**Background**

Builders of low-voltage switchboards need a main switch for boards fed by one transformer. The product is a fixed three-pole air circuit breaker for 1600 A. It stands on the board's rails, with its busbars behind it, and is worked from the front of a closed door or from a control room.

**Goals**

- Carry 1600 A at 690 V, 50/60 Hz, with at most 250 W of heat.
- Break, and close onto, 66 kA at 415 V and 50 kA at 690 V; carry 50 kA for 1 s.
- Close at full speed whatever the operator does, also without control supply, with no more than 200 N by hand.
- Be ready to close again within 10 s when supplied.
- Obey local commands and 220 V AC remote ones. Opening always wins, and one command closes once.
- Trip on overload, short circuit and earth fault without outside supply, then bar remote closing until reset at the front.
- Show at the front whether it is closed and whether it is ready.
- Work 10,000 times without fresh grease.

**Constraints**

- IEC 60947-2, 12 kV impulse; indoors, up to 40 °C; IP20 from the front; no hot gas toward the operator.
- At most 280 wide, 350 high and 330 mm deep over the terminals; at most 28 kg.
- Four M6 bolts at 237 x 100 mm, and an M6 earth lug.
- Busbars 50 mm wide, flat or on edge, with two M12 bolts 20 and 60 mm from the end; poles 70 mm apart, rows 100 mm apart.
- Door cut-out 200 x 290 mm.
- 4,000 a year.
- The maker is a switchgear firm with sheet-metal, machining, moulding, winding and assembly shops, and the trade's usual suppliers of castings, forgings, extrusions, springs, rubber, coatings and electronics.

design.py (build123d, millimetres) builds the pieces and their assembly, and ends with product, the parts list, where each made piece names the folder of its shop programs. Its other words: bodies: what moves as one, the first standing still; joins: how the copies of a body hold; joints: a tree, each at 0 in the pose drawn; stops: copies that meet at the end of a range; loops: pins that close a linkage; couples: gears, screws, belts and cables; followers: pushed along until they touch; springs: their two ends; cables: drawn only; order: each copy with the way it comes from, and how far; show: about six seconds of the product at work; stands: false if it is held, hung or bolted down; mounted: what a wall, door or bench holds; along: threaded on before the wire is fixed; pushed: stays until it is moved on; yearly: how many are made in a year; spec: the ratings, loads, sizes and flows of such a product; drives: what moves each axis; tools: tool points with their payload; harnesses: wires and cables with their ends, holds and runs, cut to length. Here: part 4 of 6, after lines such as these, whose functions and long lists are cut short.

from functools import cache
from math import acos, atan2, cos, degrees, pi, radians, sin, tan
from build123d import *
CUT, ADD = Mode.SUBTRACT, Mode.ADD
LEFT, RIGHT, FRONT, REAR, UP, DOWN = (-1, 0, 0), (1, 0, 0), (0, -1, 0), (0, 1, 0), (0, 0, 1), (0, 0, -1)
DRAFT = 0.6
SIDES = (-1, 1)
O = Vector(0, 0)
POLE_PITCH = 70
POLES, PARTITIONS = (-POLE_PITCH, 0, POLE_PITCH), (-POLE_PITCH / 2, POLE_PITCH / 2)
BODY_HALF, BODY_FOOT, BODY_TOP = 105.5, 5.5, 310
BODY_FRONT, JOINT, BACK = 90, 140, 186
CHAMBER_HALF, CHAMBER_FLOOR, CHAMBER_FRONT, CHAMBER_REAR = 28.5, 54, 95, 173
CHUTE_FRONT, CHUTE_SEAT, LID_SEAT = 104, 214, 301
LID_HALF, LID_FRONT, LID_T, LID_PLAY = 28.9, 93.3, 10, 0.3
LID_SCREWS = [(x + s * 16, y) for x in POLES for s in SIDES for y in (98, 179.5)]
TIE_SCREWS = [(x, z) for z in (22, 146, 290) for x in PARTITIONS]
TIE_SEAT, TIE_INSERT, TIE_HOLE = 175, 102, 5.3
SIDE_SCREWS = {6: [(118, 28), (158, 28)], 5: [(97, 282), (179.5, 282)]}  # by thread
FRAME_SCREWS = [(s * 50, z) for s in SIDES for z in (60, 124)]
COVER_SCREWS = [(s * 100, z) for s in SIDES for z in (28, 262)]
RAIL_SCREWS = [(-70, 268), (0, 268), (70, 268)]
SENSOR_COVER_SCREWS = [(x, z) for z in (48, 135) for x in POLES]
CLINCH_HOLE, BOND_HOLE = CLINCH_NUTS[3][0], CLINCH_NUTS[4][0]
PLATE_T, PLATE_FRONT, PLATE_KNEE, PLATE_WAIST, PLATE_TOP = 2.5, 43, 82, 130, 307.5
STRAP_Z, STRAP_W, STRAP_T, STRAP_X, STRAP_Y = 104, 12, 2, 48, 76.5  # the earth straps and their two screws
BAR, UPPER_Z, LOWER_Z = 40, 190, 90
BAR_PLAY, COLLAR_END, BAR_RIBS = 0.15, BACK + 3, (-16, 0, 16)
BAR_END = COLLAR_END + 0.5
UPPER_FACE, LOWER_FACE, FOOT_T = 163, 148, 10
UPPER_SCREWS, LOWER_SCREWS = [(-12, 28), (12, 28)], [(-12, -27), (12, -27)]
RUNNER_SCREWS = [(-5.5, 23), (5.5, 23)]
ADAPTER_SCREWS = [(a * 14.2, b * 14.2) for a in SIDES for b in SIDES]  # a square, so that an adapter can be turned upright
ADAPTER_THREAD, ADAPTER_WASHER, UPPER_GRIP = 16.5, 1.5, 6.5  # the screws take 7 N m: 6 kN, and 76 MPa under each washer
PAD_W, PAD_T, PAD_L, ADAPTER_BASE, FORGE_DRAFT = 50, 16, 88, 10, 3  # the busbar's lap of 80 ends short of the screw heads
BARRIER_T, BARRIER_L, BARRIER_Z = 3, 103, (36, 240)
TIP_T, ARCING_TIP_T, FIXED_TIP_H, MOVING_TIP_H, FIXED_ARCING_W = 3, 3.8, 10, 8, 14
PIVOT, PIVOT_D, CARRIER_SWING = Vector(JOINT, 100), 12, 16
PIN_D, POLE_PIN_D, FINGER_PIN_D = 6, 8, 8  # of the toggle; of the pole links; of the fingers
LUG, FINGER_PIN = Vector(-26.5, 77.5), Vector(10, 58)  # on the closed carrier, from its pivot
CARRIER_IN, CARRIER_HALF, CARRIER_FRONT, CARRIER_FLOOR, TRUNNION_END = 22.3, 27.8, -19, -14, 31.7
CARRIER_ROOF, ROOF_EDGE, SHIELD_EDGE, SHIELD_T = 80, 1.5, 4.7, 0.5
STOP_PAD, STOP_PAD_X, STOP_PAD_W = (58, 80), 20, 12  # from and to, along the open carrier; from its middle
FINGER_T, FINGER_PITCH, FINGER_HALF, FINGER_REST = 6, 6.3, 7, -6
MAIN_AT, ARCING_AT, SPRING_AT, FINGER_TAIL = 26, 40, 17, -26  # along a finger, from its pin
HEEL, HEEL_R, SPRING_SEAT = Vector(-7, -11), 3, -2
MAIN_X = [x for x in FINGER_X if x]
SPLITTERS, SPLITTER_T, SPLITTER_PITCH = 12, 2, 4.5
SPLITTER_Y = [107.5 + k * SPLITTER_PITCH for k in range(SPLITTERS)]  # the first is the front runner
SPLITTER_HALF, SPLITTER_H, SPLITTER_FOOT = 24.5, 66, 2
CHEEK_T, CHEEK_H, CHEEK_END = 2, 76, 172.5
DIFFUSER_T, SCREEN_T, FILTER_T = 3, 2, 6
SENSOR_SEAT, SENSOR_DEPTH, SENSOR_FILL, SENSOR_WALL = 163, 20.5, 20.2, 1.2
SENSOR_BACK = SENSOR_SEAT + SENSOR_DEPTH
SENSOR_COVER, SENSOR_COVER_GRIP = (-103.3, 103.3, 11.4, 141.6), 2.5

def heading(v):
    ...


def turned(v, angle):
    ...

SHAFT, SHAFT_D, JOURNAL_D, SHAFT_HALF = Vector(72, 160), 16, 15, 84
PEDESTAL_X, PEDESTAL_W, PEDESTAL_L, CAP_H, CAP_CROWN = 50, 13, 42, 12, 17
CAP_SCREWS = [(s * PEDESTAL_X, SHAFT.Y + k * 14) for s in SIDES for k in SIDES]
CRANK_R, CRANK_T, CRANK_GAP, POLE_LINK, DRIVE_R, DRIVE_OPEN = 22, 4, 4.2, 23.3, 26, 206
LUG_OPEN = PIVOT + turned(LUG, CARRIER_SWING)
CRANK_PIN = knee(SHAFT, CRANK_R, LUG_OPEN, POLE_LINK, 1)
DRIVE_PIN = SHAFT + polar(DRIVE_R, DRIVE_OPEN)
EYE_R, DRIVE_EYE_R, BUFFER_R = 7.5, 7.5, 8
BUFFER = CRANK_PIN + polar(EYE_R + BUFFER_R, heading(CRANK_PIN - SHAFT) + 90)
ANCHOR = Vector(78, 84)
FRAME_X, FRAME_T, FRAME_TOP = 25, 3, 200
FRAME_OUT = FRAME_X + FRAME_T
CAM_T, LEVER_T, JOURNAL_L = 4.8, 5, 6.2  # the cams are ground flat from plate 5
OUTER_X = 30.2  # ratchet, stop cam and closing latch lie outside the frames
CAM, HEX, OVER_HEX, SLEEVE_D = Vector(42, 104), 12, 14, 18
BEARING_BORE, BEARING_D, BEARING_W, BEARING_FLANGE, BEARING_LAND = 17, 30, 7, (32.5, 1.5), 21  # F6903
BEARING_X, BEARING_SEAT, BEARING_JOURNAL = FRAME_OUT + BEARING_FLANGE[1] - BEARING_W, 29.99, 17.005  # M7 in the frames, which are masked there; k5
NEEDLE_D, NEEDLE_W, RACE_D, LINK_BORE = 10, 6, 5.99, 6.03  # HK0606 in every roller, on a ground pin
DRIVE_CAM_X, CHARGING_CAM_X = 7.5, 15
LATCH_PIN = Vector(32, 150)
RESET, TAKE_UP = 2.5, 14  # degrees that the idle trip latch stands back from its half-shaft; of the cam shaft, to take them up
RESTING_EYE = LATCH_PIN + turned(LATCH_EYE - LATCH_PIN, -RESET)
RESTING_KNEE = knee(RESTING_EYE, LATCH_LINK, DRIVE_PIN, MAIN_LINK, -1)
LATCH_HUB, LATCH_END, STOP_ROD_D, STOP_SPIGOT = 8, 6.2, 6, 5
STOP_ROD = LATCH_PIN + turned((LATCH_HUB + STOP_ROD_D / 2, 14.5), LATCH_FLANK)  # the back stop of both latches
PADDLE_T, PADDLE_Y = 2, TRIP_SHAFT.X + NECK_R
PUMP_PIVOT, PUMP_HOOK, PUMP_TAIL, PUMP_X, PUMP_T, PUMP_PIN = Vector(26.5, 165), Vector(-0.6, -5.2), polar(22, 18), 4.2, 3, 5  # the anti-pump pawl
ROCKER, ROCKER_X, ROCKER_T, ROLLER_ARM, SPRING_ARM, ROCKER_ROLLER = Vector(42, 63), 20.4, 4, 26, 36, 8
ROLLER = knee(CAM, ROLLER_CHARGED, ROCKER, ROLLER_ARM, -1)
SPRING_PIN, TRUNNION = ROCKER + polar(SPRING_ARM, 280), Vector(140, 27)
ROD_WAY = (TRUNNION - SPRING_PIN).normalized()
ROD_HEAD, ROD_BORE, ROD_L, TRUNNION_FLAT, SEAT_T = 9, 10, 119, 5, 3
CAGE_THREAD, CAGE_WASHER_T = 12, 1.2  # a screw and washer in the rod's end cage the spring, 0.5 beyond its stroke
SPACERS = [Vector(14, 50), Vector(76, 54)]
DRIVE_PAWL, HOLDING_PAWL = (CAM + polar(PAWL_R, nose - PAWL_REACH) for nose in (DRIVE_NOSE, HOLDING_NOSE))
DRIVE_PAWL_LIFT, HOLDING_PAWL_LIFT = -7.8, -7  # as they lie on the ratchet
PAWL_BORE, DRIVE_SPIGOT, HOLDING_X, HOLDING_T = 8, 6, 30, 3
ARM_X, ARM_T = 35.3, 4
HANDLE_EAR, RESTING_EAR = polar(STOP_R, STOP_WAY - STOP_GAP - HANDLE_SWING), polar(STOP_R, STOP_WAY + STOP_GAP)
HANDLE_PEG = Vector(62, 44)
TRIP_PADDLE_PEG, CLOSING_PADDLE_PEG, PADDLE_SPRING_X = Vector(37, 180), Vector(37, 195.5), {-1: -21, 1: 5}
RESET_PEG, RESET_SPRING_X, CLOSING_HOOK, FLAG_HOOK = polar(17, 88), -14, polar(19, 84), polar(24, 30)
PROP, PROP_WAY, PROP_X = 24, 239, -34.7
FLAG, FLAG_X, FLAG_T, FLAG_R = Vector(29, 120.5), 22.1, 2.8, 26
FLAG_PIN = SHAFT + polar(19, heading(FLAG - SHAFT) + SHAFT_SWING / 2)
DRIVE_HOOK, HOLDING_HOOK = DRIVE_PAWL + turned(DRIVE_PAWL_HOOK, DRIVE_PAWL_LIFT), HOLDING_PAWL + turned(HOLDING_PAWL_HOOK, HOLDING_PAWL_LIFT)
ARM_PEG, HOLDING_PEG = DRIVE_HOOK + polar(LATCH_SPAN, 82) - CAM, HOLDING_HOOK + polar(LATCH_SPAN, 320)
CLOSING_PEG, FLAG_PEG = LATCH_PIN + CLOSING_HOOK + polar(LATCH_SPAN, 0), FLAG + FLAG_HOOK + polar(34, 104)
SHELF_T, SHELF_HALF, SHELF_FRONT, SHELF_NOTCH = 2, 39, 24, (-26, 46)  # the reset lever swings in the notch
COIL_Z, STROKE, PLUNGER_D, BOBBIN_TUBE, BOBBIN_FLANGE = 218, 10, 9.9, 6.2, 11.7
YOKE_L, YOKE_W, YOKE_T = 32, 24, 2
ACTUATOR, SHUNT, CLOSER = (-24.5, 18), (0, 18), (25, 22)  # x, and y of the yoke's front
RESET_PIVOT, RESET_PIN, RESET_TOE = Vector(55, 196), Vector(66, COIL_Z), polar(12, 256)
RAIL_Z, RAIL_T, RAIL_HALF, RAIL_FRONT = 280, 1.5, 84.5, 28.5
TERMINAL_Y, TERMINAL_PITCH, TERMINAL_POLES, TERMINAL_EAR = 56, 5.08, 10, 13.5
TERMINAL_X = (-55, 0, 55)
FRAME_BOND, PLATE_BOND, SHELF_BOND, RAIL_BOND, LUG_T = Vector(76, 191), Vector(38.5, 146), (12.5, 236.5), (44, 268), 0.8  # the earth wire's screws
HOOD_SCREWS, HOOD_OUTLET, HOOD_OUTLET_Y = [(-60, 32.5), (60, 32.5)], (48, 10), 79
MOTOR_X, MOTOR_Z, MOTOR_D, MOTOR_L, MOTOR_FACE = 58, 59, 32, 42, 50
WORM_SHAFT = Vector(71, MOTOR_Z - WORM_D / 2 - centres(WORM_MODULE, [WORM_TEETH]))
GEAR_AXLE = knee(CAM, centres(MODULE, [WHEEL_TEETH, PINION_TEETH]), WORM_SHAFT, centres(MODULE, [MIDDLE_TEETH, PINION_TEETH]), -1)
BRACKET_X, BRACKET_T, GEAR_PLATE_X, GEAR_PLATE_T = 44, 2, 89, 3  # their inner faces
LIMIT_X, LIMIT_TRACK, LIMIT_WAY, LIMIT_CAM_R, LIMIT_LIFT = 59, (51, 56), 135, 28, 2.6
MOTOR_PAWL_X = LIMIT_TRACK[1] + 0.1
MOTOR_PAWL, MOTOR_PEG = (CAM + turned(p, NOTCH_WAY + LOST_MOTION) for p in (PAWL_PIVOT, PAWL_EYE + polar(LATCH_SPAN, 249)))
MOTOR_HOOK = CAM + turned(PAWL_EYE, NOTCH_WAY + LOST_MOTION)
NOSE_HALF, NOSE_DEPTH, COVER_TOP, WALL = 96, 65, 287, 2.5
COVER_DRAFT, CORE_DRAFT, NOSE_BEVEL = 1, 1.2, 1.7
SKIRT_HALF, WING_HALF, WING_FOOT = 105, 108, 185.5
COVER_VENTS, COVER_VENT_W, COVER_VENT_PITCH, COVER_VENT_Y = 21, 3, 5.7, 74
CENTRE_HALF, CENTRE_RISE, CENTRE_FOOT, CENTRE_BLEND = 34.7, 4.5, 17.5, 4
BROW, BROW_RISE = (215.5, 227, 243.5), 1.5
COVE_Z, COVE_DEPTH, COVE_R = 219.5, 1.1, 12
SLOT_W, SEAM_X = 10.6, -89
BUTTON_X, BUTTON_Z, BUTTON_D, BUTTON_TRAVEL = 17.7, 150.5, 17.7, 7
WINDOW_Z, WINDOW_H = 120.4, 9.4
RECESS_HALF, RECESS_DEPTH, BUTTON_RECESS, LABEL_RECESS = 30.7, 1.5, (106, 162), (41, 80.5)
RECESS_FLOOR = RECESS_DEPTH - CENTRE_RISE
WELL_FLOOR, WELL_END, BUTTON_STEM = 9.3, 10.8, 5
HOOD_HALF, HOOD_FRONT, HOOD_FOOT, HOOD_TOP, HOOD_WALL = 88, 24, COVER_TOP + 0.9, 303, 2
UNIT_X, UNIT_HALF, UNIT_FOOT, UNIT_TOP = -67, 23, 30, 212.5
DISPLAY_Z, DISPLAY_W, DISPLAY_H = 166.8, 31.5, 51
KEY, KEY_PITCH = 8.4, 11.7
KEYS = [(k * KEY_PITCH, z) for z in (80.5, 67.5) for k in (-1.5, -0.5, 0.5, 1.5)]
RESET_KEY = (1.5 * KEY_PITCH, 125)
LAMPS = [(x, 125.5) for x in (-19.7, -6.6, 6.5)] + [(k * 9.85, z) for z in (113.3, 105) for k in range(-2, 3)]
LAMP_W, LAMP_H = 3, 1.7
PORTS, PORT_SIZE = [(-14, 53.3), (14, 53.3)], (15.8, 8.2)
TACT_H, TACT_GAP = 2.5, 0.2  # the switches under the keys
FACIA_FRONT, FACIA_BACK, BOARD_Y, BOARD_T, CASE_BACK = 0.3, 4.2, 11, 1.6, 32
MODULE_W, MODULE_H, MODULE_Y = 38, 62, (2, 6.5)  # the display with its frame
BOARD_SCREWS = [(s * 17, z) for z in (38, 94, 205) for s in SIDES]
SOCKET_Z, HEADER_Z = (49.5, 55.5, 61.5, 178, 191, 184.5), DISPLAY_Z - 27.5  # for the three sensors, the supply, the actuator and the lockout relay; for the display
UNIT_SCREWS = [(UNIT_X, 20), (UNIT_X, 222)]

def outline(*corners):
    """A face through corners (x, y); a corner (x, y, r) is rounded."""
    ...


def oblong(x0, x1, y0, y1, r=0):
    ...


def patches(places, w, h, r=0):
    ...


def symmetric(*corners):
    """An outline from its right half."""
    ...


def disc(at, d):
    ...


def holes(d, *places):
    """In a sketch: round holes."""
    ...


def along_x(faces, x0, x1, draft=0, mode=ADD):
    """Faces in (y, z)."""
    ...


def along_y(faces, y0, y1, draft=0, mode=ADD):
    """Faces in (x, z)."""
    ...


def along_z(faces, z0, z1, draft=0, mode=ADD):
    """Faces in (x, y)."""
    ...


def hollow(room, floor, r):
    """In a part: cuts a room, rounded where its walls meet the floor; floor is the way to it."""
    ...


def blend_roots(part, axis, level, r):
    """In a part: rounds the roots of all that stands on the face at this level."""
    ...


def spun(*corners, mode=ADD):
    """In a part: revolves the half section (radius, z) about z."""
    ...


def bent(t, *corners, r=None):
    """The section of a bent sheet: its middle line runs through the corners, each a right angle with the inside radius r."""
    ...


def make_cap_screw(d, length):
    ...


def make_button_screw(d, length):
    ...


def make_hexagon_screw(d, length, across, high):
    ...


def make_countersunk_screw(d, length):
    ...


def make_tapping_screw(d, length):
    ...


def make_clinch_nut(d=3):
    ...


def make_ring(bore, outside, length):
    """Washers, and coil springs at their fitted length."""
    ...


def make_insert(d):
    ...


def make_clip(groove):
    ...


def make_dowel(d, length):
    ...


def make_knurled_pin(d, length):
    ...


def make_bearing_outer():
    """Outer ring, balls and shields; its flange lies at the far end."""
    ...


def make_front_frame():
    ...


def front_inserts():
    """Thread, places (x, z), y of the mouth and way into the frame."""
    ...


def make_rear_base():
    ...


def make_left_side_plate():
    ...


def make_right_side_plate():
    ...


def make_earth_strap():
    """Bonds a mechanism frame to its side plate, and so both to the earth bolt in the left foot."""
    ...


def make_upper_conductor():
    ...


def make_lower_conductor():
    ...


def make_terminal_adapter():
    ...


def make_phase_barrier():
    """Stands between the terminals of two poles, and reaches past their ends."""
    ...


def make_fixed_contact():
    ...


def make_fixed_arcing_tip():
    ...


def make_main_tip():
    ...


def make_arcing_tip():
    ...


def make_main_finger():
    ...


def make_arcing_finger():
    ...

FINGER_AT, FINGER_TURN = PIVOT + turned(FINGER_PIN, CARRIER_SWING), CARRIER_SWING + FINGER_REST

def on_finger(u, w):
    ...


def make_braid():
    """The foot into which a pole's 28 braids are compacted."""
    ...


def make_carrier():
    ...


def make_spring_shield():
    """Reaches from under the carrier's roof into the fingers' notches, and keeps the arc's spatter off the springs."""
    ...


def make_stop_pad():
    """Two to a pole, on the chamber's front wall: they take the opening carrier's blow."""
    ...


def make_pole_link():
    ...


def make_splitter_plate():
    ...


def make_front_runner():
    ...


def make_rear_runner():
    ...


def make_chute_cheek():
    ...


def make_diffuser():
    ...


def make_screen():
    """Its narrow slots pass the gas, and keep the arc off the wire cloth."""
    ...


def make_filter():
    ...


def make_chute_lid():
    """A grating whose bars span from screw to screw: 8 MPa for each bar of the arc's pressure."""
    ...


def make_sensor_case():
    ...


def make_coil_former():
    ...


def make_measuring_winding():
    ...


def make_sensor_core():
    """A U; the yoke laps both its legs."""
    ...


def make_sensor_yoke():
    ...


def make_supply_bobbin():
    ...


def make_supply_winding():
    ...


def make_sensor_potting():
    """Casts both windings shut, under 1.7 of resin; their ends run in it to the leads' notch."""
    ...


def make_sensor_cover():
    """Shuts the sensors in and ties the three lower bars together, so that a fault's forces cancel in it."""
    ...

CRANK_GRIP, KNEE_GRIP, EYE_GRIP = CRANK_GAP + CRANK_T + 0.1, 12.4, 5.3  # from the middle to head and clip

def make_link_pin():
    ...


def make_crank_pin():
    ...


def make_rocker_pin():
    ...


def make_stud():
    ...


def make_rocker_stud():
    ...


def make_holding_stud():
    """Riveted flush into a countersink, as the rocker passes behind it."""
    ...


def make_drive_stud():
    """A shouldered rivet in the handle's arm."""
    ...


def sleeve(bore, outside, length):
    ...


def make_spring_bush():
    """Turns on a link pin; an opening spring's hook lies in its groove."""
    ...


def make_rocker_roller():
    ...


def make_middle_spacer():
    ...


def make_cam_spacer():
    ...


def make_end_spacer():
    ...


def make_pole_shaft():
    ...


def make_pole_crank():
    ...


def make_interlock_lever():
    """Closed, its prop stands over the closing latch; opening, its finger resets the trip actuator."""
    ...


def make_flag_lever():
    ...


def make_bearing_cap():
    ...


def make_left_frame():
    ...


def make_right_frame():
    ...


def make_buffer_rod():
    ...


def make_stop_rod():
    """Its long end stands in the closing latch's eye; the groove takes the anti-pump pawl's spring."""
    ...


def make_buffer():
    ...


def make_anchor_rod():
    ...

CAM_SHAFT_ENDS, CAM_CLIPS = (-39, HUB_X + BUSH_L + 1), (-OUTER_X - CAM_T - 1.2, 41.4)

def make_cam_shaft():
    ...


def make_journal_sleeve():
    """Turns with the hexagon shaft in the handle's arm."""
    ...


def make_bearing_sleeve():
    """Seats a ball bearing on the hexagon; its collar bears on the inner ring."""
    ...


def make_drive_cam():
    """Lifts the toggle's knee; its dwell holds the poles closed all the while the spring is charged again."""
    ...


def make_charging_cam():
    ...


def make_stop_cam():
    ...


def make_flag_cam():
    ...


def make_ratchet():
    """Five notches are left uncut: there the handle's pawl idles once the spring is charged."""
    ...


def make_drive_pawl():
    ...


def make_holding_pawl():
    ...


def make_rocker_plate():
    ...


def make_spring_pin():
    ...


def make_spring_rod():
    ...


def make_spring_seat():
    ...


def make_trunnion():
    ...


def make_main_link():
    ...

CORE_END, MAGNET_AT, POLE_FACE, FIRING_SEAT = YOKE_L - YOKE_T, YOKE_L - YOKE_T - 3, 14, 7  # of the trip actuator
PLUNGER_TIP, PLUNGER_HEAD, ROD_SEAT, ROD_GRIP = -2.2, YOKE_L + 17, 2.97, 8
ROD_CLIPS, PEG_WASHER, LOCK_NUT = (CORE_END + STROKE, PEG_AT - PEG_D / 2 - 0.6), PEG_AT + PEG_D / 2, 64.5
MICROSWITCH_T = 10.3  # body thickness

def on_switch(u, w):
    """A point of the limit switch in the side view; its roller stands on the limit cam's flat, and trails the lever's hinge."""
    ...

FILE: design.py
def terminal_places():
    return [(k - (TERMINAL_POLES - 1) / 2) * TERMINAL_PITCH for k in range(TERMINAL_POLES)]


def make_terminal_block():
    """Feed-through block: the user's wires enter from the rear, the breaker's own from below."""
    half = TERMINAL_POLES * TERMINAL_PITCH / 2
    with BuildPart() as block:
        along_x(symmetric((5, -9), (5, 0), (18, 0), (18, 2.5), (9, 2.5), (9, 12), (6, 16)), -half, half)
        along_z([disc((x, 0), 4) for x in terminal_places()], 16, 12, mode=CUT)
        along_y([oblong(x - 1.7, x + 1.7, 6, 10) for x in terminal_places()], 9, 3, mode=CUT)
        along_z([disc((0, s * TERMINAL_EAR), 3.4) for s in SIDES], 0, 2.5, mode=CUT)
    return block.part


def make_terminal_rail():
    z, half = RAIL_Z + RAIL_T / 2, TERMINAL_POLES * TERMINAL_PITCH / 2 + 0.2
    with BuildPart() as rail:
        along_x(bent(RAIL_T, (RAIL_FRONT, z), (BODY_FRONT - RAIL_T / 2, z), (BODY_FRONT - RAIL_T / 2, RAIL_SCREWS[0][1] - 7)), -RAIL_HALF, RAIL_HALF)
        along_z([oblong(x - half, x + half, TERMINAL_Y - 5.2, TERMINAL_Y + 5.2) for x in TERMINAL_X], RAIL_Z, RAIL_Z + RAIL_T, mode=CUT)
        along_z([disc(p, CLINCH_HOLE) for p in terminal_screws() + HOOD_SCREWS], RAIL_Z, RAIL_Z + RAIL_T, mode=CUT)
        along_y([disc(p, 4.5) for p in RAIL_SCREWS] + [disc(RAIL_BOND, BOND_HOLE)], BODY_FRONT, BODY_FRONT - RAIL_T, mode=CUT)
    return rail.part


def terminal_screws():
    return [(x, TERMINAL_Y + s * TERMINAL_EAR) for x in TERMINAL_X for s in SIDES]


def standoff(across, d, length, stud):
    with BuildPart() as part:
        with BuildSketch():
            RegularPolygon(across / 2, 6, major_radius=False)
        extrude(amount=length)
        along_z(disc(O, d), length, length - 12, mode=CUT)
        along_z(disc(O, d), 0, -stud if stud else 12, mode=ADD if stud else CUT)
    return part.part


# ======== Trip unit: x from its middle line
def unit_outline(grow, r):
    return oblong(-UNIT_HALF - grow, UNIT_HALF + grow, UNIT_FOOT - grow, UNIT_TOP + grow, r)


def make_facia():
    flange, screen = WALL + 0.2, [(0, DISPLAY_Z)]
    with BuildPart() as facia:
        along_y(unit_outline(2.5, 2), FACIA_BACK, flange, 1)
        along_y(unit_outline(0, 0.4), flange, FACIA_FRONT, 1)
        along_y([disc(p, 6) for p in BOARD_SCREWS], FACIA_BACK, BOARD_Y, 1)
        blend_roots(facia, Axis.Y, flange, 0.4)
        blend_roots(facia, Axis.Y, FACIA_BACK, 0.5)
        along_y(patches(screen, DISPLAY_W + 6, DISPLAY_H + 5.5, 1.5) + patches(PORTS, *PORT_SIZE, 0.8), FACIA_FRONT, FACIA_FRONT + 0.4, 45, CUT)
        hollow(along_y(patches(screen, MODULE_W + 1, MODULE_H + 1, 0.9), FACIA_BACK, MODULE_Y[0], 1, Mode.PRIVATE), FRONT, 0.4)
        along_y(patches(screen, DISPLAY_W, DISPLAY_H, 0.3), MODULE_Y[0], 0, mode=CUT)
        along_y(patches(KEYS + [RESET_KEY], KEY + 0.5, KEY + 0.5, 1) + patches(LAMPS, LAMP_W + 0.2, LAMP_H + 0.2, 0.5), FACIA_BACK, 0, 1, CUT)
        along_y([disc(p, 2.5) for p in BOARD_SCREWS], BOARD_Y, flange, DRAFT, CUT)
    return facia.part


def keypad(places):
    """A silicone mat: each key stands in the facia, and its pip over a tact switch."""
    xs, zs = zip(*places)
    with BuildPart() as mat:
        along_y(oblong(min(xs) - 5.6, max(xs) + 5.6, min(zs) - 6.5, max(zs) + 6.5, 1), FACIA_BACK, FACIA_BACK + 1)
        along_y(patches(places, KEY, KEY, 1), FACIA_BACK, -0.2, 1)
        along_y([disc(p, 3.5) for p in places], FACIA_BACK + 1, BOARD_Y - TACT_H - TACT_GAP, 2)
        along_y([disc((x, z), 2.2) for x in (min(xs) - 3.6, max(xs) + 3.6) for z in (min(zs) - 5, max(zs) + 5)], FACIA_BACK + 1, BOARD_Y, 1)  # feet on the board
    return mat.part


def make_keypad():
    return keypad(KEYS)


def make_reset_key():
    return keypad([RESET_KEY])


def make_light_guide():
    with BuildPart() as guide:
        along_y(outline((-22.5, 101.5, 1), (22.5, 101.5, 1), (22.5, 117, 1), (10.5, 117, 1), (10.5, 129, 1), (-22.5, 129, 1)), FACIA_BACK, FACIA_BACK + 1.5, 1)
        along_y(patches(LAMPS, LAMP_W, LAMP_H, 0.4), FACIA_BACK, FACIA_FRONT, 1)
        along_y(patches(LAMPS, LAMP_W, LAMP_H, 0.4), FACIA_BACK + 1.5, BOARD_Y - 1.6, 1)
        blend_roots(guide, Axis.Y, FACIA_BACK + 1.5, 0.5)
    return guide.part


def make_display():
    with BuildPart() as display:
        along_y(patches([(0, DISPLAY_Z)], MODULE_W, MODULE_H, 0.5), *MODULE_Y)
        along_y(patches([(0, HEADER_Z)], 20, 2), MODULE_Y[1], BOARD_Y)  # pin header
    return display.part


def make_trip_board():
    """x from the unit's middle line, y up, its parts toward the front."""
    with BuildPart() as board:
        with BuildSketch():
            add(unit_outline(-0.5, 1))
            holes(3.2, *BOARD_SCREWS)
        extrude(amount=BOARD_T)
    return board.part


def wells(half, reach):
    """Round each board screw, and on toward the nearer wall."""
    return [Pos(x, z) * Rot(Z=180 * (x < 0)) * oblong(-half, reach, -half, half, half - 0.5) for x, z in BOARD_SCREWS]


def make_unit_case():
    floor, board = CASE_BACK - 2, BOARD_Y + BOARD_T
    with BuildPart() as case:
        along_y(unit_outline(2.5, 3), FACIA_BACK, CASE_BACK, DRAFT)
        along_y([oblong(-7, 7, z - 7 - 3 * (z > 100), z + 7 + 3 * (z < 100), 2) for _, z in UNIT_SCREWS], floor, CASE_BACK)
        with BuildSketch(mode=Mode.PRIVATE) as room:  # behind the board, the screws' wells stand out from the walls
            add(unit_outline(0.5, 1.2))
            add(wells(4.8, 12), mode=CUT)
            fillet([v for v in room.vertices() if abs(v.X) > UNIT_HALF and UNIT_FOOT + 2 < v.Y < UNIT_TOP - 2], 1)
        along_y(unit_outline(0.7, 1.2), FACIA_BACK, board, DRAFT, CUT)
        hollow(along_y(room.sketch, board, floor, DRAFT, Mode.PRIVATE), REAR, 0.6)
        for well in wells(3.6, 6.1):
            hollow(along_y(well, CASE_BACK, board + 1.5, 1, Mode.PRIVATE), FRONT, 0.4)
        along_y([disc(p, 3.2) for p in BOARD_SCREWS], board, board + 1.5, mode=CUT)
        along_y([disc((0, z), 4.5) for _, z in UNIT_SCREWS], floor, CASE_BACK, mode=CUT)
        along_y([oblong(-11, 11, 46, 86, 2), oblong(-11, 11, 172, 198, 2)], floor, CASE_BACK, mode=CUT)  # the plugs pass here
    return case.part


# ======== Covers
def cover_body(wall):
    """The front cover's outside, or with a wall the room inside it."""
    low, high, half, rear = BODY_FOOT + wall, COVER_TOP - wall, NOSE_HALF - wall, BODY_FRONT + wall
    draft, mitre = CORE_DRAFT if wall else COVER_DRAFT, 0.4 * wall
    slope = tan(radians(draft))

    def brow(face):
        return [(face, BROW[0]), (face + COVE_DEPTH, COVE_Z, COVE_R), (face - BROW_RISE, BROW[1]), (face - BROW_RISE, BROW[2] - mitre + face - wall - BROW_RISE), (wall, BROW[2] - mitre)]

    with BuildPart() as body:
        along_x(outline((wall, low, mitre), *brow(wall), (wall, high - rear * slope / 2, mitre), (rear, high + rear * slope / 2), (rear, low - rear * slope)), -WING_HALF - 1, WING_HALF + 1)
        nose = along_z(symmetric((half - 5 * slope, -5), (half + NOSE_DEPTH * slope, NOSE_DEPTH + wall)), 0, BODY_TOP, mode=Mode.PRIVATE)
        wings = symmetric((SKIRT_HALF - wall, 0), (SKIRT_HALF - wall, WING_FOOT - 3 + wall / 2), (WING_HALF - wall, WING_FOOT + wall / 2), (WING_HALF - wall, BODY_TOP))
        add(nose + along_y(wings, rear, NOSE_DEPTH + wall, draft, Mode.PRIVATE), mode=Mode.INTERSECT)
        if wall:
            flanks = body.faces().filter_by(lambda face: abs(face.normal_at().X) > 0.5)
            fillet([edge for face in flanks for edge in face.edges() if edge.bounding_box().min.Y < NOSE_DEPTH], 0.8 * mitre)
        edge, face = CENTRE_HALF - mitre, wall - CENTRE_RISE
        profile = outline((wall + 1, CENTRE_FOOT + mitre - 1), (face, CENTRE_FOOT + mitre + CENTRE_RISE), *brow(face), (wall + 1, BROW[2] - mitre))
        plan = symmetric((edge - 2, face - 2), (edge + CENTRE_RISE - 1, wall - 1, CENTRE_BLEND), (edge + CENTRE_RISE + 4, wall + 1))
        add(along_x(profile, -50, 50, mode=Mode.PRIVATE) & along_z(plan, 0, BODY_TOP, mode=Mode.PRIVATE))
    return body.part

def cover_room():
    """What the mould's core forms: the room behind the face, the notches for the terminals and the earth straps, and the vents in the floor."""
    inside, rear = WALL - CENTRE_RISE, BODY_FRONT + 1
    with BuildPart() as room:
        add(cover_body(WALL))
        along_y([oblong(-RECESS_HALF - 1, RECESS_HALF + 1, a - 3, b + 1) for a, b in (BUTTON_RECESS, LABEL_RECESS)], inside, inside + RECESS_DEPTH, 45, CUT)
        along_y([disc((s * BUTTON_X, BUTTON_Z), BUTTON_D + 3.8) for s in SIDES], inside, WELL_END, 1, CUT)
        along_y([disc(p, 7.4) for p in COVER_SCREWS], NOSE_DEPTH + WALL, BODY_FRONT, DRAFT, CUT)
        along_y([oblong(x, x + 12 * x / abs(x), z - 0.8, z + 0.8) for x, z in COVER_SCREWS if z > WING_FOOT], NOSE_DEPTH + WALL, BODY_FRONT, DRAFT, CUT)
        along_z(symmetric((HOOD_HALF - 2.7, HOOD_FRONT + 2.5, 2), (HOOD_HALF - 1.3, rear)), COVER_TOP - 2 * WALL, COVER_TOP + 1)
        vent = symmetric((COVER_VENT_W / 2 - 0.2, COVER_VENT_Y, 1), (COVER_VENT_W / 2 + 0.2, rear))
        along_z([Pos((k - COVER_VENTS // 2) * COVER_VENT_PITCH, 0) * vent for k in range(COVER_VENTS)], BODY_FOOT - 2, BODY_FOOT + 2 * WALL)
        notch = Pos(0, STRAP_Z) * Rot(Z=-90) * symmetric((STRAP_W / 2 + 0.4, STRAP_Y - STRAP_W / 2 - 0.5, 2), (STRAP_W / 2 + 1, rear))
        along_x(notch, -WING_HALF, WING_HALF)
    return room.part


def recess(low, high):
    """In a part: a field in the raised centre, bevelled but for its lower edge."""
    front = -CENTRE_RISE - 1
    profile = along_x(outline((front, low - 0.1), (RECESS_FLOOR, low), (RECESS_FLOOR, high - RECESS_DEPTH), (front, high + 1)), -CENTRE_HALF, CENTRE_HALF, mode=Mode.PRIVATE)
    add(profile & along_z(symmetric((RECESS_HALF + 1, front), (RECESS_HALF - RECESS_DEPTH, RECESS_FLOOR)), 0, BODY_TOP, mode=Mode.PRIVATE), mode=CUT)


def make_front_cover():
    buttons = [(s * BUTTON_X, BUTTON_Z) for s in SIDES]
    with BuildPart() as cover:
        add(cover_body(0))
        add(cover_room(), mode=CUT)
        for s in SIDES:  # the nose's edges are bevelled up to the brow
            along_x(oblong(-10, NOSE_BEVEL + 1, CENTRE_FOOT - 1.5, BROW[1] + 3.5), s * (NOSE_HALF + 1), s * (NOSE_HALF - 4), 45, CUT)
        recess(*BUTTON_RECESS)
        recess(*LABEL_RECESS)
        along_y(oblong(SEAM_X - 0.25, SEAM_X + 0.25, CENTRE_FOOT, UNIT_FOOT + 1), 0, 0.3, 10, CUT)  # a fine seam runs down from the trip unit's window
        along_y([disc(p, BUTTON_D + 0.6) for p in buttons], RECESS_FLOOR, WELL_FLOOR, DRAFT, CUT)
        along_y([disc(p, BUTTON_STEM + 0.3) for p in buttons], WELL_FLOOR, WELL_END, mode=CUT)
        along_y(patches([(s * BUTTON_X, WINDOW_Z) for s in SIDES], BUTTON_D, WINDOW_H), 0, -CENTRE_RISE, 1, CUT)
        along_y([Pos(UNIT_X, 0) * unit_outline(0.3, 0.4), oblong(CENTRE_HALF - 0.1, CENTRE_HALF + SLOT_W + 0.1, CENTRE_FOOT - 0.2, BROW[1] - 0.2, 0.4)], WALL + 1, -8, DRAFT, CUT)
        along_y([disc(p, 3.9) for p in COVER_SCREWS], BODY_FRONT, NOSE_DEPTH, DRAFT, CUT)
    return cover.part


BUTTON_FACE, BUTTON_TIP = RECESS_FLOOR - 1, PADDLE_Y


def make_button():
    skirt = WELL_FLOOR - BUTTON_TRAVEL
    with BuildPart() as button:
        cap = [(BUTTON_D / 2 - 0.1, BUTTON_FACE, 0.6), (BUTTON_D / 2, skirt), (BUTTON_D / 2 - 1.4, skirt), (BUTTON_D / 2 - 1.5, BUTTON_FACE + 2, 0.6)]
        spun((0, BUTTON_FACE), *cap, (BUTTON_STEM / 2 + 0.05, BUTTON_FACE + 2, 0.6), (BUTTON_STEM / 2 - 0.1, BUTTON_TIP, 2.2), (0, BUTTON_TIP))
    return button.part


def make_label():
    with BuildPart() as label:
        along_z(oblong(-RECESS_HALF + 2, RECESS_HALF - 2, LABEL_RECESS[0] + 0.3, LABEL_RECESS[1] - 1.8, 0.5), 0, 0.2)
    return label.part


def make_terminal_cover():
    seat, roof, rear = RAIL_Z + RAIL_T, HOOD_TOP - HOOD_WALL, BODY_FRONT - 0.3
    with BuildPart() as hood:
        along_z(oblong(-HOOD_HALF, HOOD_HALF, HOOD_FRONT, rear, 1), HOOD_FOOT, HOOD_TOP, 1)
        for s in SIDES:  # the roof falls toward both ends
            along_y(outline((s * (HOOD_HALF - 4), HOOD_TOP), (s * HOOD_HALF, HOOD_TOP), (s * HOOD_HALF, HOOD_TOP - 0.8)), HOOD_FRONT, rear, mode=CUT)
        with BuildSketch(mode=Mode.PRIVATE) as room:
            add(oblong(HOOD_WALL - HOOD_HALF, HOOD_HALF - HOOD_WALL, HOOD_FRONT + HOOD_WALL, rear - HOOD_WALL))
            add([oblong(x - 4.9, x + 4.9, 0, y + 4.9, 4.8) for x, y in HOOD_SCREWS], mode=CUT)  # the screws' wells are joined to the wall
            corners = room.vertices().group_by(Axis.Y)
            fillet(corners[0] + corners[-1], 1.2)
        hollow(along_z(room.sketch, HOOD_FOOT, roof, 1, Mode.PRIVATE), UP, 0.7)
        along_z(patches([(x, HOOD_OUTLET_Y) for x in TERMINAL_X], *HOOD_OUTLET, 3), roof, HOOD_TOP, 1, CUT)  # the control wires leave here
        along_z([disc(p, 9.6) for p in HOOD_SCREWS], HOOD_FOOT, seat, 1)
        along_z([disc(p, 7) for p in HOOD_SCREWS], HOOD_TOP, seat + 2, 1, CUT)
        along_z([oblong(x - 3.4, x + 3.4, HOOD_FRONT + HOOD_WALL, y, 1) for x, y in HOOD_SCREWS], HOOD_TOP, HOOD_FOOT + HOOD_WALL, 1, CUT)
        along_z([disc(p, 3.4) for p in HOOD_SCREWS], seat, seat + 2, mode=CUT)
    return hood.part


# ======== Places
def at(x, point):
    return Vector(x, point.X, point.Y)


def side(x, point, turn=0, way=1):
    """Stands a piece that is sketched in the side view at a point; its z runs along way * x."""
    return Pos(at(x, point)) * Rot(X=turn) * Plane(O, x_dir=REAR, z_dir=(way, 0, 0)).location


def facing(way, *point):
    return Plane(point, z_dir=way).location


def rearward(x, y, z):
    """A piece's z runs to the rear, its y up."""
    return Plane((x, y, z), x_dir=LEFT, z_dir=REAR).location


def forward(x, y, z):
    return Plane((x, y, z), x_dir=RIGHT, z_dir=FRONT).location


def hooked(x, body, eye, r, other, peg, peg_r=1.5):
    """A tension spring's coils lie between the rims of the eye and of the peg that its hooks go round."""
    way = (peg - eye).normalized()
    return body, at(x, eye + way * r), other, at(x, peg - way * peg_r)


def on_carrier(u, w):
    return PIVOT + turned((u, w), CARRIER_SWING)


def on_coil(unit, z):
    return Vector(unit[0], unit[1] + z, COIL_Z)


RELEASES = {"shunt release": SHUNT, "closing release": CLOSER}
CLOSING_SPRING_X, HANDLE_SPRING_X, FLAG_SPRING_X = -31, 38.1, 22.4
BONDS = {"plate": ("Gear plate-1", at(GEAR_PLATE_X, PLATE_BOND), LEFT), "frame": ("Right frame-1", at(FRAME_OUT, FRAME_BOND), RIGHT),
         "shelf": ("Shelf-1", Vector(SHELF_BOND[0], BODY_FRONT - SHELF_T, SHELF_BOND[1]), FRONT), "rail": ("Terminal rail-1", Vector(RAIL_BOND[0], BODY_FRONT - RAIL_T, RAIL_BOND[1]), FRONT)}
FINGERS = [(f"finger {6 * p + k + 1}", pole + x) for p, pole in enumerate(POLES) for k, x in enumerate(MAIN_X)] + [(f"arcing finger {p + 1}", pole) for p, pole in enumerate(POLES)]

# name: outside, wire, active coils, free length, and for each copy its two bodies and ends
SPRINGS = {
    "Contact spring": (5.5, 1.1, 11, 26, [(f"carrier {round(x / POLE_PITCH) + 2}", at(x, on_carrier(CARRIER_FLOOR, FINGER_PIN.Y + SPRING_AT)), name, at(x, on_carrier(FINGER_PIN.X + SPRING_SEAT, FINGER_PIN.Y + SPRING_AT))) for name, x in FINGERS]),
    "Closing spring": (30, 4.5, 11.5, 124, [("spring rod", at(0, SPRING_PIN + ROD_WAY * (ROD_HEAD + SEAT_T)), "trunnion", at(0, TRUNNION - ROD_WAY * (TRUNNION_FLAT + SEAT_T)))]),
    "Opening spring": (13.2, 1.7, 22, 42, [hooked(s * POLE_PITCH, "pole shaft", DRIVE_PIN, DRIVE_EYE_R + 0.3, "frame", ANCHOR, 5) for s in SIDES]),
    "Handle spring": (5.5, 0.7, 42, 31, [hooked(HANDLE_SPRING_X, "handle", CAM + HANDLE_EAR, 5.6, "frame", HANDLE_PEG)]),
    "Reset spring": (7, 0.8, 17, 14.5, [hooked(RESET_SPRING_X, "trip latch", LATCH_PIN + turned(RESET_PEG, -RESET), 1.5, "frame", BUFFER, 4.5)]),
    "Flag spring": (4, 0.35, 40, 16, [hooked(FLAG_SPRING_X, "charge flag", FLAG + FLAG_HOOK, 2.6, "frame", FLAG_PEG)]),
    "Latch spring": (4, 0.5, 22, 14, [
        hooked(OUTER_X + LEVER_T / 2, "drive pawl", DRIVE_HOOK, 3.6, "handle", CAM + ARM_PEG),
        hooked(HOLDING_X + HOLDING_T / 2, "holding pawl", HOLDING_HOOK, 3.6, "frame", HOLDING_PEG),
        hooked(MOTOR_PAWL_X + LEVER_T / 2, "motor pawl", MOTOR_HOOK, 3.6, "cam shaft", MOTOR_PEG)]),
    "Closing latch spring": (5, 0.7, 16, 13.5, [hooked(CLOSING_SPRING_X, "closing latch", LATCH_PIN + CLOSING_HOOK, 3.6, "frame", CLOSING_PEG)]),
    "Pawl spring": (2.5, 0.3, 36, 11.4, [hooked(PUMP_X + PUMP_T / 2, "anti-pump pawl", PUMP_PIVOT + PUMP_HOOK, 2.6, "frame", STOP_ROD, STOP_ROD_D / 2)]),
    "Paddle spring": (4, 0.55, 23, 14, [hooked(PADDLE_SPRING_X[s], body, Vector(PADDLE_Y, peg.Y), PADDLE_T, "frame", peg) for s, body, peg in ((-1, "trip shaft", TRIP_PADDLE_PEG), (1, "closing shaft", CLOSING_PADDLE_PEG))]),
    "Return spring": (12.5, 0.7, 4, 22, [("frame", on_coil(unit, YOKE_L), body, on_coil(unit, PLUNGER_HEAD)) for body, unit in RELEASES.items()]),
    "Firing spring": (5.2, 0.8, 20, 35.5, [("trip actuator", on_coil(ACTUATOR, FIRING_SEAT), "frame", on_coil(ACTUATOR, CORE_END - 2))]),
    "Overtravel spring": (6, 0.9, 6, 17.7, [("reset peg", on_coil(ACTUATOR, PEG_WASHER + 0.5), "trip actuator", on_coil(ACTUATOR, LOCK_NUT))]),
    "Button spring": (10, 0.5, 3, 17, [(body, Vector(s * BUTTON_X, BUTTON_FACE + 2, BUTTON_Z), "frame", Vector(s * BUTTON_X, WELL_FLOOR, BUTTON_Z)) for s, body in zip(SIDES, ("open button", "close button"))]),
}


def fitted_length(name):
    _, a, _, b = SPRINGS[name][4][0]
    return (b - a).length


def make_spring(name):
    outside, wire = SPRINGS[name][:2]
    return make_ring(outside - 2 * wire, outside, fitted_length(name))


def springs(name):
    return copies(make_spring(name), [facing(b - a, *a) for _, a, _, b in SPRINGS[name][4]])


def copies(piece, places):
    return [place * piece for place in places]


if __name__ == "__main__":
    rows = [(x, z) for z in (UPPER_Z, LOWER_Z) for x in POLES]
    sensors = [rearward(x, SENSOR_SEAT, LOWER_Z) for x in POLES]
    releases, actuator = [rearward(x, y, COIL_Z) for x, y in RELEASES.values()], rearward(*ACTUATOR, COIL_Z)
    inserts = lambda size: [facing((0, -way, 0), x, y, z) for d, places, y, way in front_inserts() if d == size for x, z in places]
    side_places = lambda size, x: [side(s * x, Vector(p), way=s) for s in SIDES for p in SIDE_SCREWS[size]]
    adapter_screws = lambda y: [facing(REAR, x + a, BAR_END + ADAPTER_BASE + y, z + b) for x, z in rows for a, b in ADAPTER_SCREWS]
    earth_screws = lambda t: [facing(FRONT, s * STRAP_X, BODY_FRONT - FRAME_T - STRAP_T - t, STRAP_Z) for s in SIDES]
    strap_screws = lambda t: [facing((-s, 0, 0), s * (BODY_HALF - STRAP_T - t), STRAP_Y, STRAP_Z) for s in SIDES]
    motor, limit, gear_face = rearward(MOTOR_X, MOTOR_FACE, MOTOR_Z), side(LIMIT_X - MICROSWITCH_T, on_switch(0, 0), LIMIT_WAY + 90), GEAR_PLATE_X + GEAR_PLATE_T
    last_mesh, first_mesh = heading(GEAR_AXLE - CAM), heading(WORM_SHAFT - GEAR_AXLE)
    crank_pins, drive_pins = ([side(x, p, way=-1 if x > 0 else 1) for x in POLES] for p in (CRANK_PIN, DRIVE_PIN))
    rocker_studs = [side(s * ROCKER_X, ROLLER, way=-s) for s in SIDES]
    bearings = [side(s * BEARING_X, CAM, way=s) for s in SIDES]
    bonds = lambda t: [facing(way, *(point + Vector(way) * t)) for _, point, way in BONDS.values()]
    unit, rod_turn, roller_x = Pos(UNIT_X, 0, 0), heading(ROD_WAY), ROCKER_X - 0.1
    assembly = Compound(children=[
        make_rear_base(),  # Rear base
        make_front_frame(),  # Front frame
        *copies(make_insert(6), inserts(6) + side_places(6, BODY_HALF)),  # Insert M6
        *copies(make_insert(5), inserts(5) + side_places(5, BODY_HALF)),  # Insert M5
        *copies(make_insert(4), inserts(4) + [Pos(x, y, LID_SEAT) for x, y in LID_SCREWS]),  # Insert M4
        *copies(make_insert(3), inserts(3)),  # Insert M3
        *copies(make_cap_screw(5, 80), [facing(REAR, x, TIE_SEAT, z) for x, z in TIE_SCREWS]),  # Tie screw
        make_left_side_plate(),  # Left side plate
        make_right_side_plate(),  # Right side plate
        *copies(make_button_screw(6, 12), side_places(6, BODY_HALF + PLATE_T)),  # Side screw
        *copies(make_button_screw(5, 12), side_places(5, BODY_HALF + PLATE_T)),  # Upper side screw
        *copies(make_earth_strap(), [Pos(0, 0, STRAP_Z) * Rot(Y=turn) for turn in (180, 0)]),  # Earth strap
        *copies(make_ring(4.3, 8, 0.5), earth_screws(0) + strap_screws(0) + bonds(LUG_T)),  # Serrated washer
        *copies(make_button_screw(4, 5), earth_screws(0.5)),  # Earth screw
        *copies(make_hexagon_screw(4, 5, 7, 2.8), strap_screws(0.5)),  # Strap screw
        *copies(make_button_screw(4, 5), bonds(LUG_T + 0.5)),  # Bond screw
        *copies(make_clinch_nut(4), [facing(REAR, x, BODY_FRONT, z) for x, z in (SHELF_BOND, RAIL_BOND)]),  # Bond nut

        *copies(make_upper_conductor(), [Pos(x, 0, UPPER_Z) for x in POLES]),  # Upper conductor
        *copies(make_lower_conductor(), [Pos(x, 0, LOWER_Z) for x in POLES]),  # Lower conductor
        *copies(make_cap_screw(5, 16), [facing(REAR, x + a, CHAMBER_REAR + UPPER_GRIP, UPPER_Z + b) for x in POLES for a, b in UPPER_SCREWS]),  # Upper screw
        *copies(make_countersunk_screw(5, 12), [facing(REAR, x + a, SENSOR_SEAT, LOWER_Z + b) for x in POLES for a, b in LOWER_SCREWS]),  # Lower screw
        *copies(make_terminal_adapter(), [Pos(x, BAR_END, z) for x, z in rows]),  # Terminal adapter
        *copies(make_ring(6.4, 12, ADAPTER_WASHER), adapter_screws(0)),  # Conical washer
        *copies(make_cap_screw(6, 25), adapter_screws(ADAPTER_WASHER)),  # Adapter screw
        *copies(make_phase_barrier(), [side(x - BARRIER_T / 2, Vector(COLLAR_END, 0)) for x in PARTITIONS]),  # Phase barrier
        *copies(make_fixed_contact(), [forward(x, UPPER_FACE, PIVOT.Y + FINGER_PIN.Y + MAIN_AT) for x in POLES]),  # Fixed contact
        *copies(make_fixed_arcing_tip(), [forward(x, UPPER_FACE, PIVOT.Y + FINGER_PIN.Y + ARCING_AT) for x in POLES]),  # Fixed arcing tip
        *copies(make_rear_runner(), [forward(x, UPPER_FACE, UPPER_Z) for x in POLES]),  # Rear runner
        *copies(make_countersunk_screw(4, 12), [facing(FRONT, x + a, UPPER_FACE - TIP_T, UPPER_Z + b) for x in POLES for a, b in RUNNER_SCREWS]),  # Runner screw
        *copies(make_carrier(), [Pos(at(x, PIVOT)) * Rot(X=CARRIER_SWING) for x in POLES]),  # Carrier
        *copies(make_main_finger(), [side(x, FINGER_AT, FINGER_TURN) for _, x in FINGERS[:-3]]),  # Main finger
        *copies(make_main_tip(), [side(x, on_finger(FINGER_HALF, MAIN_AT), FINGER_TURN) for _, x in FINGERS[:-3]]),  # Main tip
        *copies(make_arcing_finger(), [side(x, FINGER_AT, FINGER_TURN) for x in POLES]),  # Arcing finger
        *copies(make_arcing_tip(), [side(x, on_finger(FINGER_HALF, ARCING_AT), FINGER_TURN) for x in POLES]),  # Arcing tip
        *copies(make_knurled_pin(FINGER_PIN_D, 55), [side(x - 27.5, FINGER_AT) for x in POLES]),  # Finger pin
        *springs("Contact spring"),  # Contact spring
        *copies(make_spring_shield(), [Pos(at(x, on_carrier(0, CARRIER_ROOF))) * Rot(X=CARRIER_SWING + DRAFT) for x in POLES]),  # Spring shield
        *copies(make_stop_pad(), [Pos(x + s * STOP_PAD_X, 0, 0) for x in POLES for s in SIDES]),  # Stop pad
        *copies(make_braid(), [Pos(x, 0, 0) for x in POLES]),  # Braid
        *copies(make_pole_link(), [side(x, CRANK_PIN, heading(LUG_OPEN - CRANK_PIN)) for x in POLES]),  # Pole link
        *copies(make_knurled_pin(POLE_PIN_D, 20), [side(x - 10, LUG_OPEN) for x in POLES]),  # Lug pin

        *copies(make_splitter_plate(), [forward(x, y + SPLITTER_T / 2, CHUTE_SEAT) for x in POLES for y in SPLITTER_Y[1:]]),  # Splitter plate
        *copies(make_front_runner(), [forward(x, SPLITTER_Y[0] + SPLITTER_T / 2, CHUTE_SEAT) for x in POLES]),  # Front runner
        *copies(make_chute_cheek(), [side(x + a, Vector(0, CHUTE_SEAT)) for x in POLES for a in (-SPLITTER_HALF - CHEEK_T, SPLITTER_HALF)]),  # Chute cheek
        *copies(make_diffuser(), [Pos(x, 0, CHUTE_SEAT + CHEEK_H) for x in POLES]),  # Diffuser
        *copies(make_screen(), [Pos(x, 0, CHUTE_SEAT + CHEEK_H + DIFFUSER_T) for x in POLES]),  # Screen
        *copies(make_filter(), [Pos(x, 0, LID_SEAT - FILTER_T) for x in POLES]),  # Filter
        *copies(make_chute_lid(), [Pos(x, 0, LID_SEAT) for x in POLES]),  # Chute lid
        *copies(make_button_screw(4, 16), [Pos(x, y, LID_SEAT + LID_T) for x, y in LID_SCREWS]),  # Lid screw

        *copies(make_sensor_case(), sensors),  # Sensor case
        *copies(make_coil_former(), sensors),  # Coil former
        *copies(make_measuring_winding(), sensors),  # Measuring winding
        *copies(make_sensor_core(), sensors),  # Sensor core
        *copies(make_sensor_yoke(), sensors),  # Sensor yoke
        *copies(make_supply_bobbin(), sensors),  # Supply bobbin
        *copies(make_supply_winding(), sensors),  # Supply winding
        *copies(make_sensor_potting(), sensors),  # Sensor potting
        make_sensor_cover(),  # Sensor cover
        *copies(make_tapping_screw(2.9, 9.5), [facing(REAR, x, SENSOR_BACK + SENSOR_COVER_GRIP, z) for x, z in SENSOR_COVER_SCREWS]),  # Sensor cover screw

        side(0, SHAFT) * make_pole_shaft(),  # Pole shaft
        *copies(make_pole_crank(), [side(x + a, SHAFT) for x in POLES for a in (-CRANK_GAP - CRANK_T, CRANK_GAP)]),  # Pole crank
        side(PROP_X, SHAFT) * make_interlock_lever(),  # Interlock lever
        side(0.4 - FLAG_X, SHAFT) * make_flag_lever(),  # Flag lever
        side(-FRAME_X + 0.3, FLAG_PIN) * make_dowel(4, 6),  # Flag pin
        *copies(make_bearing_cap(), [Pos(at(s * PEDESTAL_X, SHAFT)) for s in SIDES]),  # Bearing cap
        *copies(make_cap_screw(5, 20), [facing(FRONT, x, SHAFT.X - CAP_H, z) for x, z in CAP_SCREWS]),  # Cap screw
        *copies(make_crank_pin(), [place * Pos(0, 0, -CRANK_GRIP) for place in crank_pins]),  # Crank pin
        *copies(make_clip(6), [place * Pos(0, 0, CRANK_GRIP + 0.05) for place in crank_pins]),  # Crank clip
        *copies(make_link_pin(), [place * Pos(0, 0, -CRANK_GRIP) for place in drive_pins]),  # Link pin
        *copies(make_clip(4), [place * Pos(0, 0, CRANK_GRIP + 0.05) for place in drive_pins] + [side(KNEE_GRIP + 0.05, RESTING_KNEE), side(EYE_GRIP + 0.05, RESTING_EYE)] + [place * Pos(0, 0, NEEDLE_W + 0.25) for place in rocker_studs]),  # Pin clip
        *copies(make_spring_bush(), [side(s * POLE_PITCH, DRIVE_PIN) for s in SIDES]),  # Spring bush
        *springs("Opening spring"),  # Opening spring

        make_left_frame(),  # Left frame
        make_right_frame(),  # Right frame
        *copies(make_cap_screw(6, 12), [facing(FRONT, x, BODY_FRONT - FRAME_T, z) for x, z in FRAME_SCREWS]),  # Frame screw
        *copies(standoff(8, 5, 2 * FRAME_X, 0), [side(-FRAME_X, p) for p in SPACERS]),  # Frame spacer
        *copies(make_button_screw(5, 10), [side(s * FRAME_OUT, p, way=s) for s in SIDES for p in SPACERS]),  # Spacer screw
        side(0, BUFFER) * make_buffer_rod(),  # Buffer rod
        side(-9, BUFFER) * make_buffer(),  # Buffer
        side(0, STOP_ROD) * make_stop_rod(),  # Stop rod
        side(0, ANCHOR) * make_anchor_rod(),  # Anchor rod
        side(0, CAM) * make_cam_shaft(),  # Cam shaft
        side(CAM_CLIPS[1], CAM, way=-1) * make_journal_sleeve(),  # Journal sleeve
        *copies(make_bearing_sleeve(), [side(s * OUTER_X, CAM, way=-s) for s in SIDES]),  # Bearing sleeve
        *copies(make_bearing_outer(), bearings),  # Bearing outer ring
        *copies(sleeve(BEARING_BORE, BEARING_LAND, BEARING_W), bearings),  # Bearing inner ring
        side(-DRIVE_CAM_X, CAM) * make_middle_spacer(),  # Middle spacer
        *copies(make_drive_cam(), [side(x, CAM) for x in (-DRIVE_CAM_X - CAM_T, DRIVE_CAM_X)]),  # Drive cam
        *copies(make_cam_spacer(), [side(x, CAM) for x in (-CHARGING_CAM_X, DRIVE_CAM_X + CAM_T)]),  # Cam spacer
        *copies(make_charging_cam(), [side(x, CAM) for x in (-CHARGING_CAM_X - CAM_T, CHARGING_CAM_X)]),  # Charging cam
        side(-CHARGING_CAM_X - CAM_T, CAM, way=-1) * make_end_spacer(),  # End spacer
        side(CHARGING_CAM_X + CAM_T, CAM) * make_flag_cam(),  # Flag cam
        side(-OUTER_X - CAM_T, CAM) * make_stop_cam(),  # Stop cam
        side(OUTER_X, CAM) * make_ratchet(),  # Ratchet
        *copies(make_clip(9), [side(x + 0.05, CAM) for x in CAM_CLIPS]),  # Cam shaft clip
        side(OUTER_X, DRIVE_PAWL, DRIVE_PAWL_LIFT) * make_drive_pawl(),  # Drive pawl
        side(HOLDING_X, HOLDING_PAWL, HOLDING_PAWL_LIFT) * make_holding_pawl(),  # Holding pawl
        *copies(make_rocker_plate(), [side(x, ROCKER) for x in (-ROCKER_X - ROCKER_T, ROCKER_X)]),  # Rocker plate
        *copies(make_rocker_roller(), [side(s * roller_x, ROLLER, way=-s) for s in SIDES]),  # Rocker roller
        *copies(sleeve(PIN_D + 0.02, NEEDLE_D + 0.02, NEEDLE_W), [side(s * x, p, way=-s) for x, p in ((roller_x, ROLLER), (KNEE_GRIP - 0.1, RESTING_KNEE)) for s in SIDES]),  # Needle bearing
        *copies(make_ring(10.1, 16, 0.5), [side(s * (ROCKER_X + ROCKER_T + 0.05), ROCKER, way=s) for s in SIDES]),  # Rocker shim
        *copies(make_rocker_stud(), rocker_studs),  # Rocker stud
        side(ARM_X, DRIVE_PAWL, way=-1) * make_drive_stud(),  # Drive stud
        side(FRAME_X, HOLDING_PAWL) * make_holding_stud(),  # Holding stud
        side(-FRAME_OUT, RESET_PIVOT, way=-1) * make_stud(),  # Stud

        side(-FRAME_OUT - 0.1, ROCKER) * make_rocker_pin(),  # Rocker pin
        side(0, SPRING_PIN) * make_spring_pin(),  # Spring pin
        Pos(at(0, SPRING_PIN)) * Rot(X=rod_turn - 90) * make_spring_rod(),  # Spring rod
        *copies(make_spring_seat(), [facing(at(0, ROD_WAY), *at(0, SPRING_PIN + ROD_WAY * ROD_HEAD)), facing(at(0, -ROD_WAY), *at(0, TRUNNION - ROD_WAY * TRUNNION_FLAT))]),  # Spring seat
        side(0, TRUNNION, rod_turn) * make_trunnion(),  # Trunnion
        facing(at(0, ROD_WAY), *at(0, SPRING_PIN + ROD_WAY * ROD_L)) * make_ring(5.3, 15, CAGE_WASHER_T),  # Cage washer
        facing(at(0, ROD_WAY), *at(0, SPRING_PIN + ROD_WAY * (ROD_L + CAGE_WASHER_T))) * make_button_screw(5, 12),  # Cage screw
        *springs("Closing spring"),  # Closing spring
        side(-2, RESTING_KNEE, heading(DRIVE_PIN - RESTING_KNEE)) * make_main_link(),  # Main link
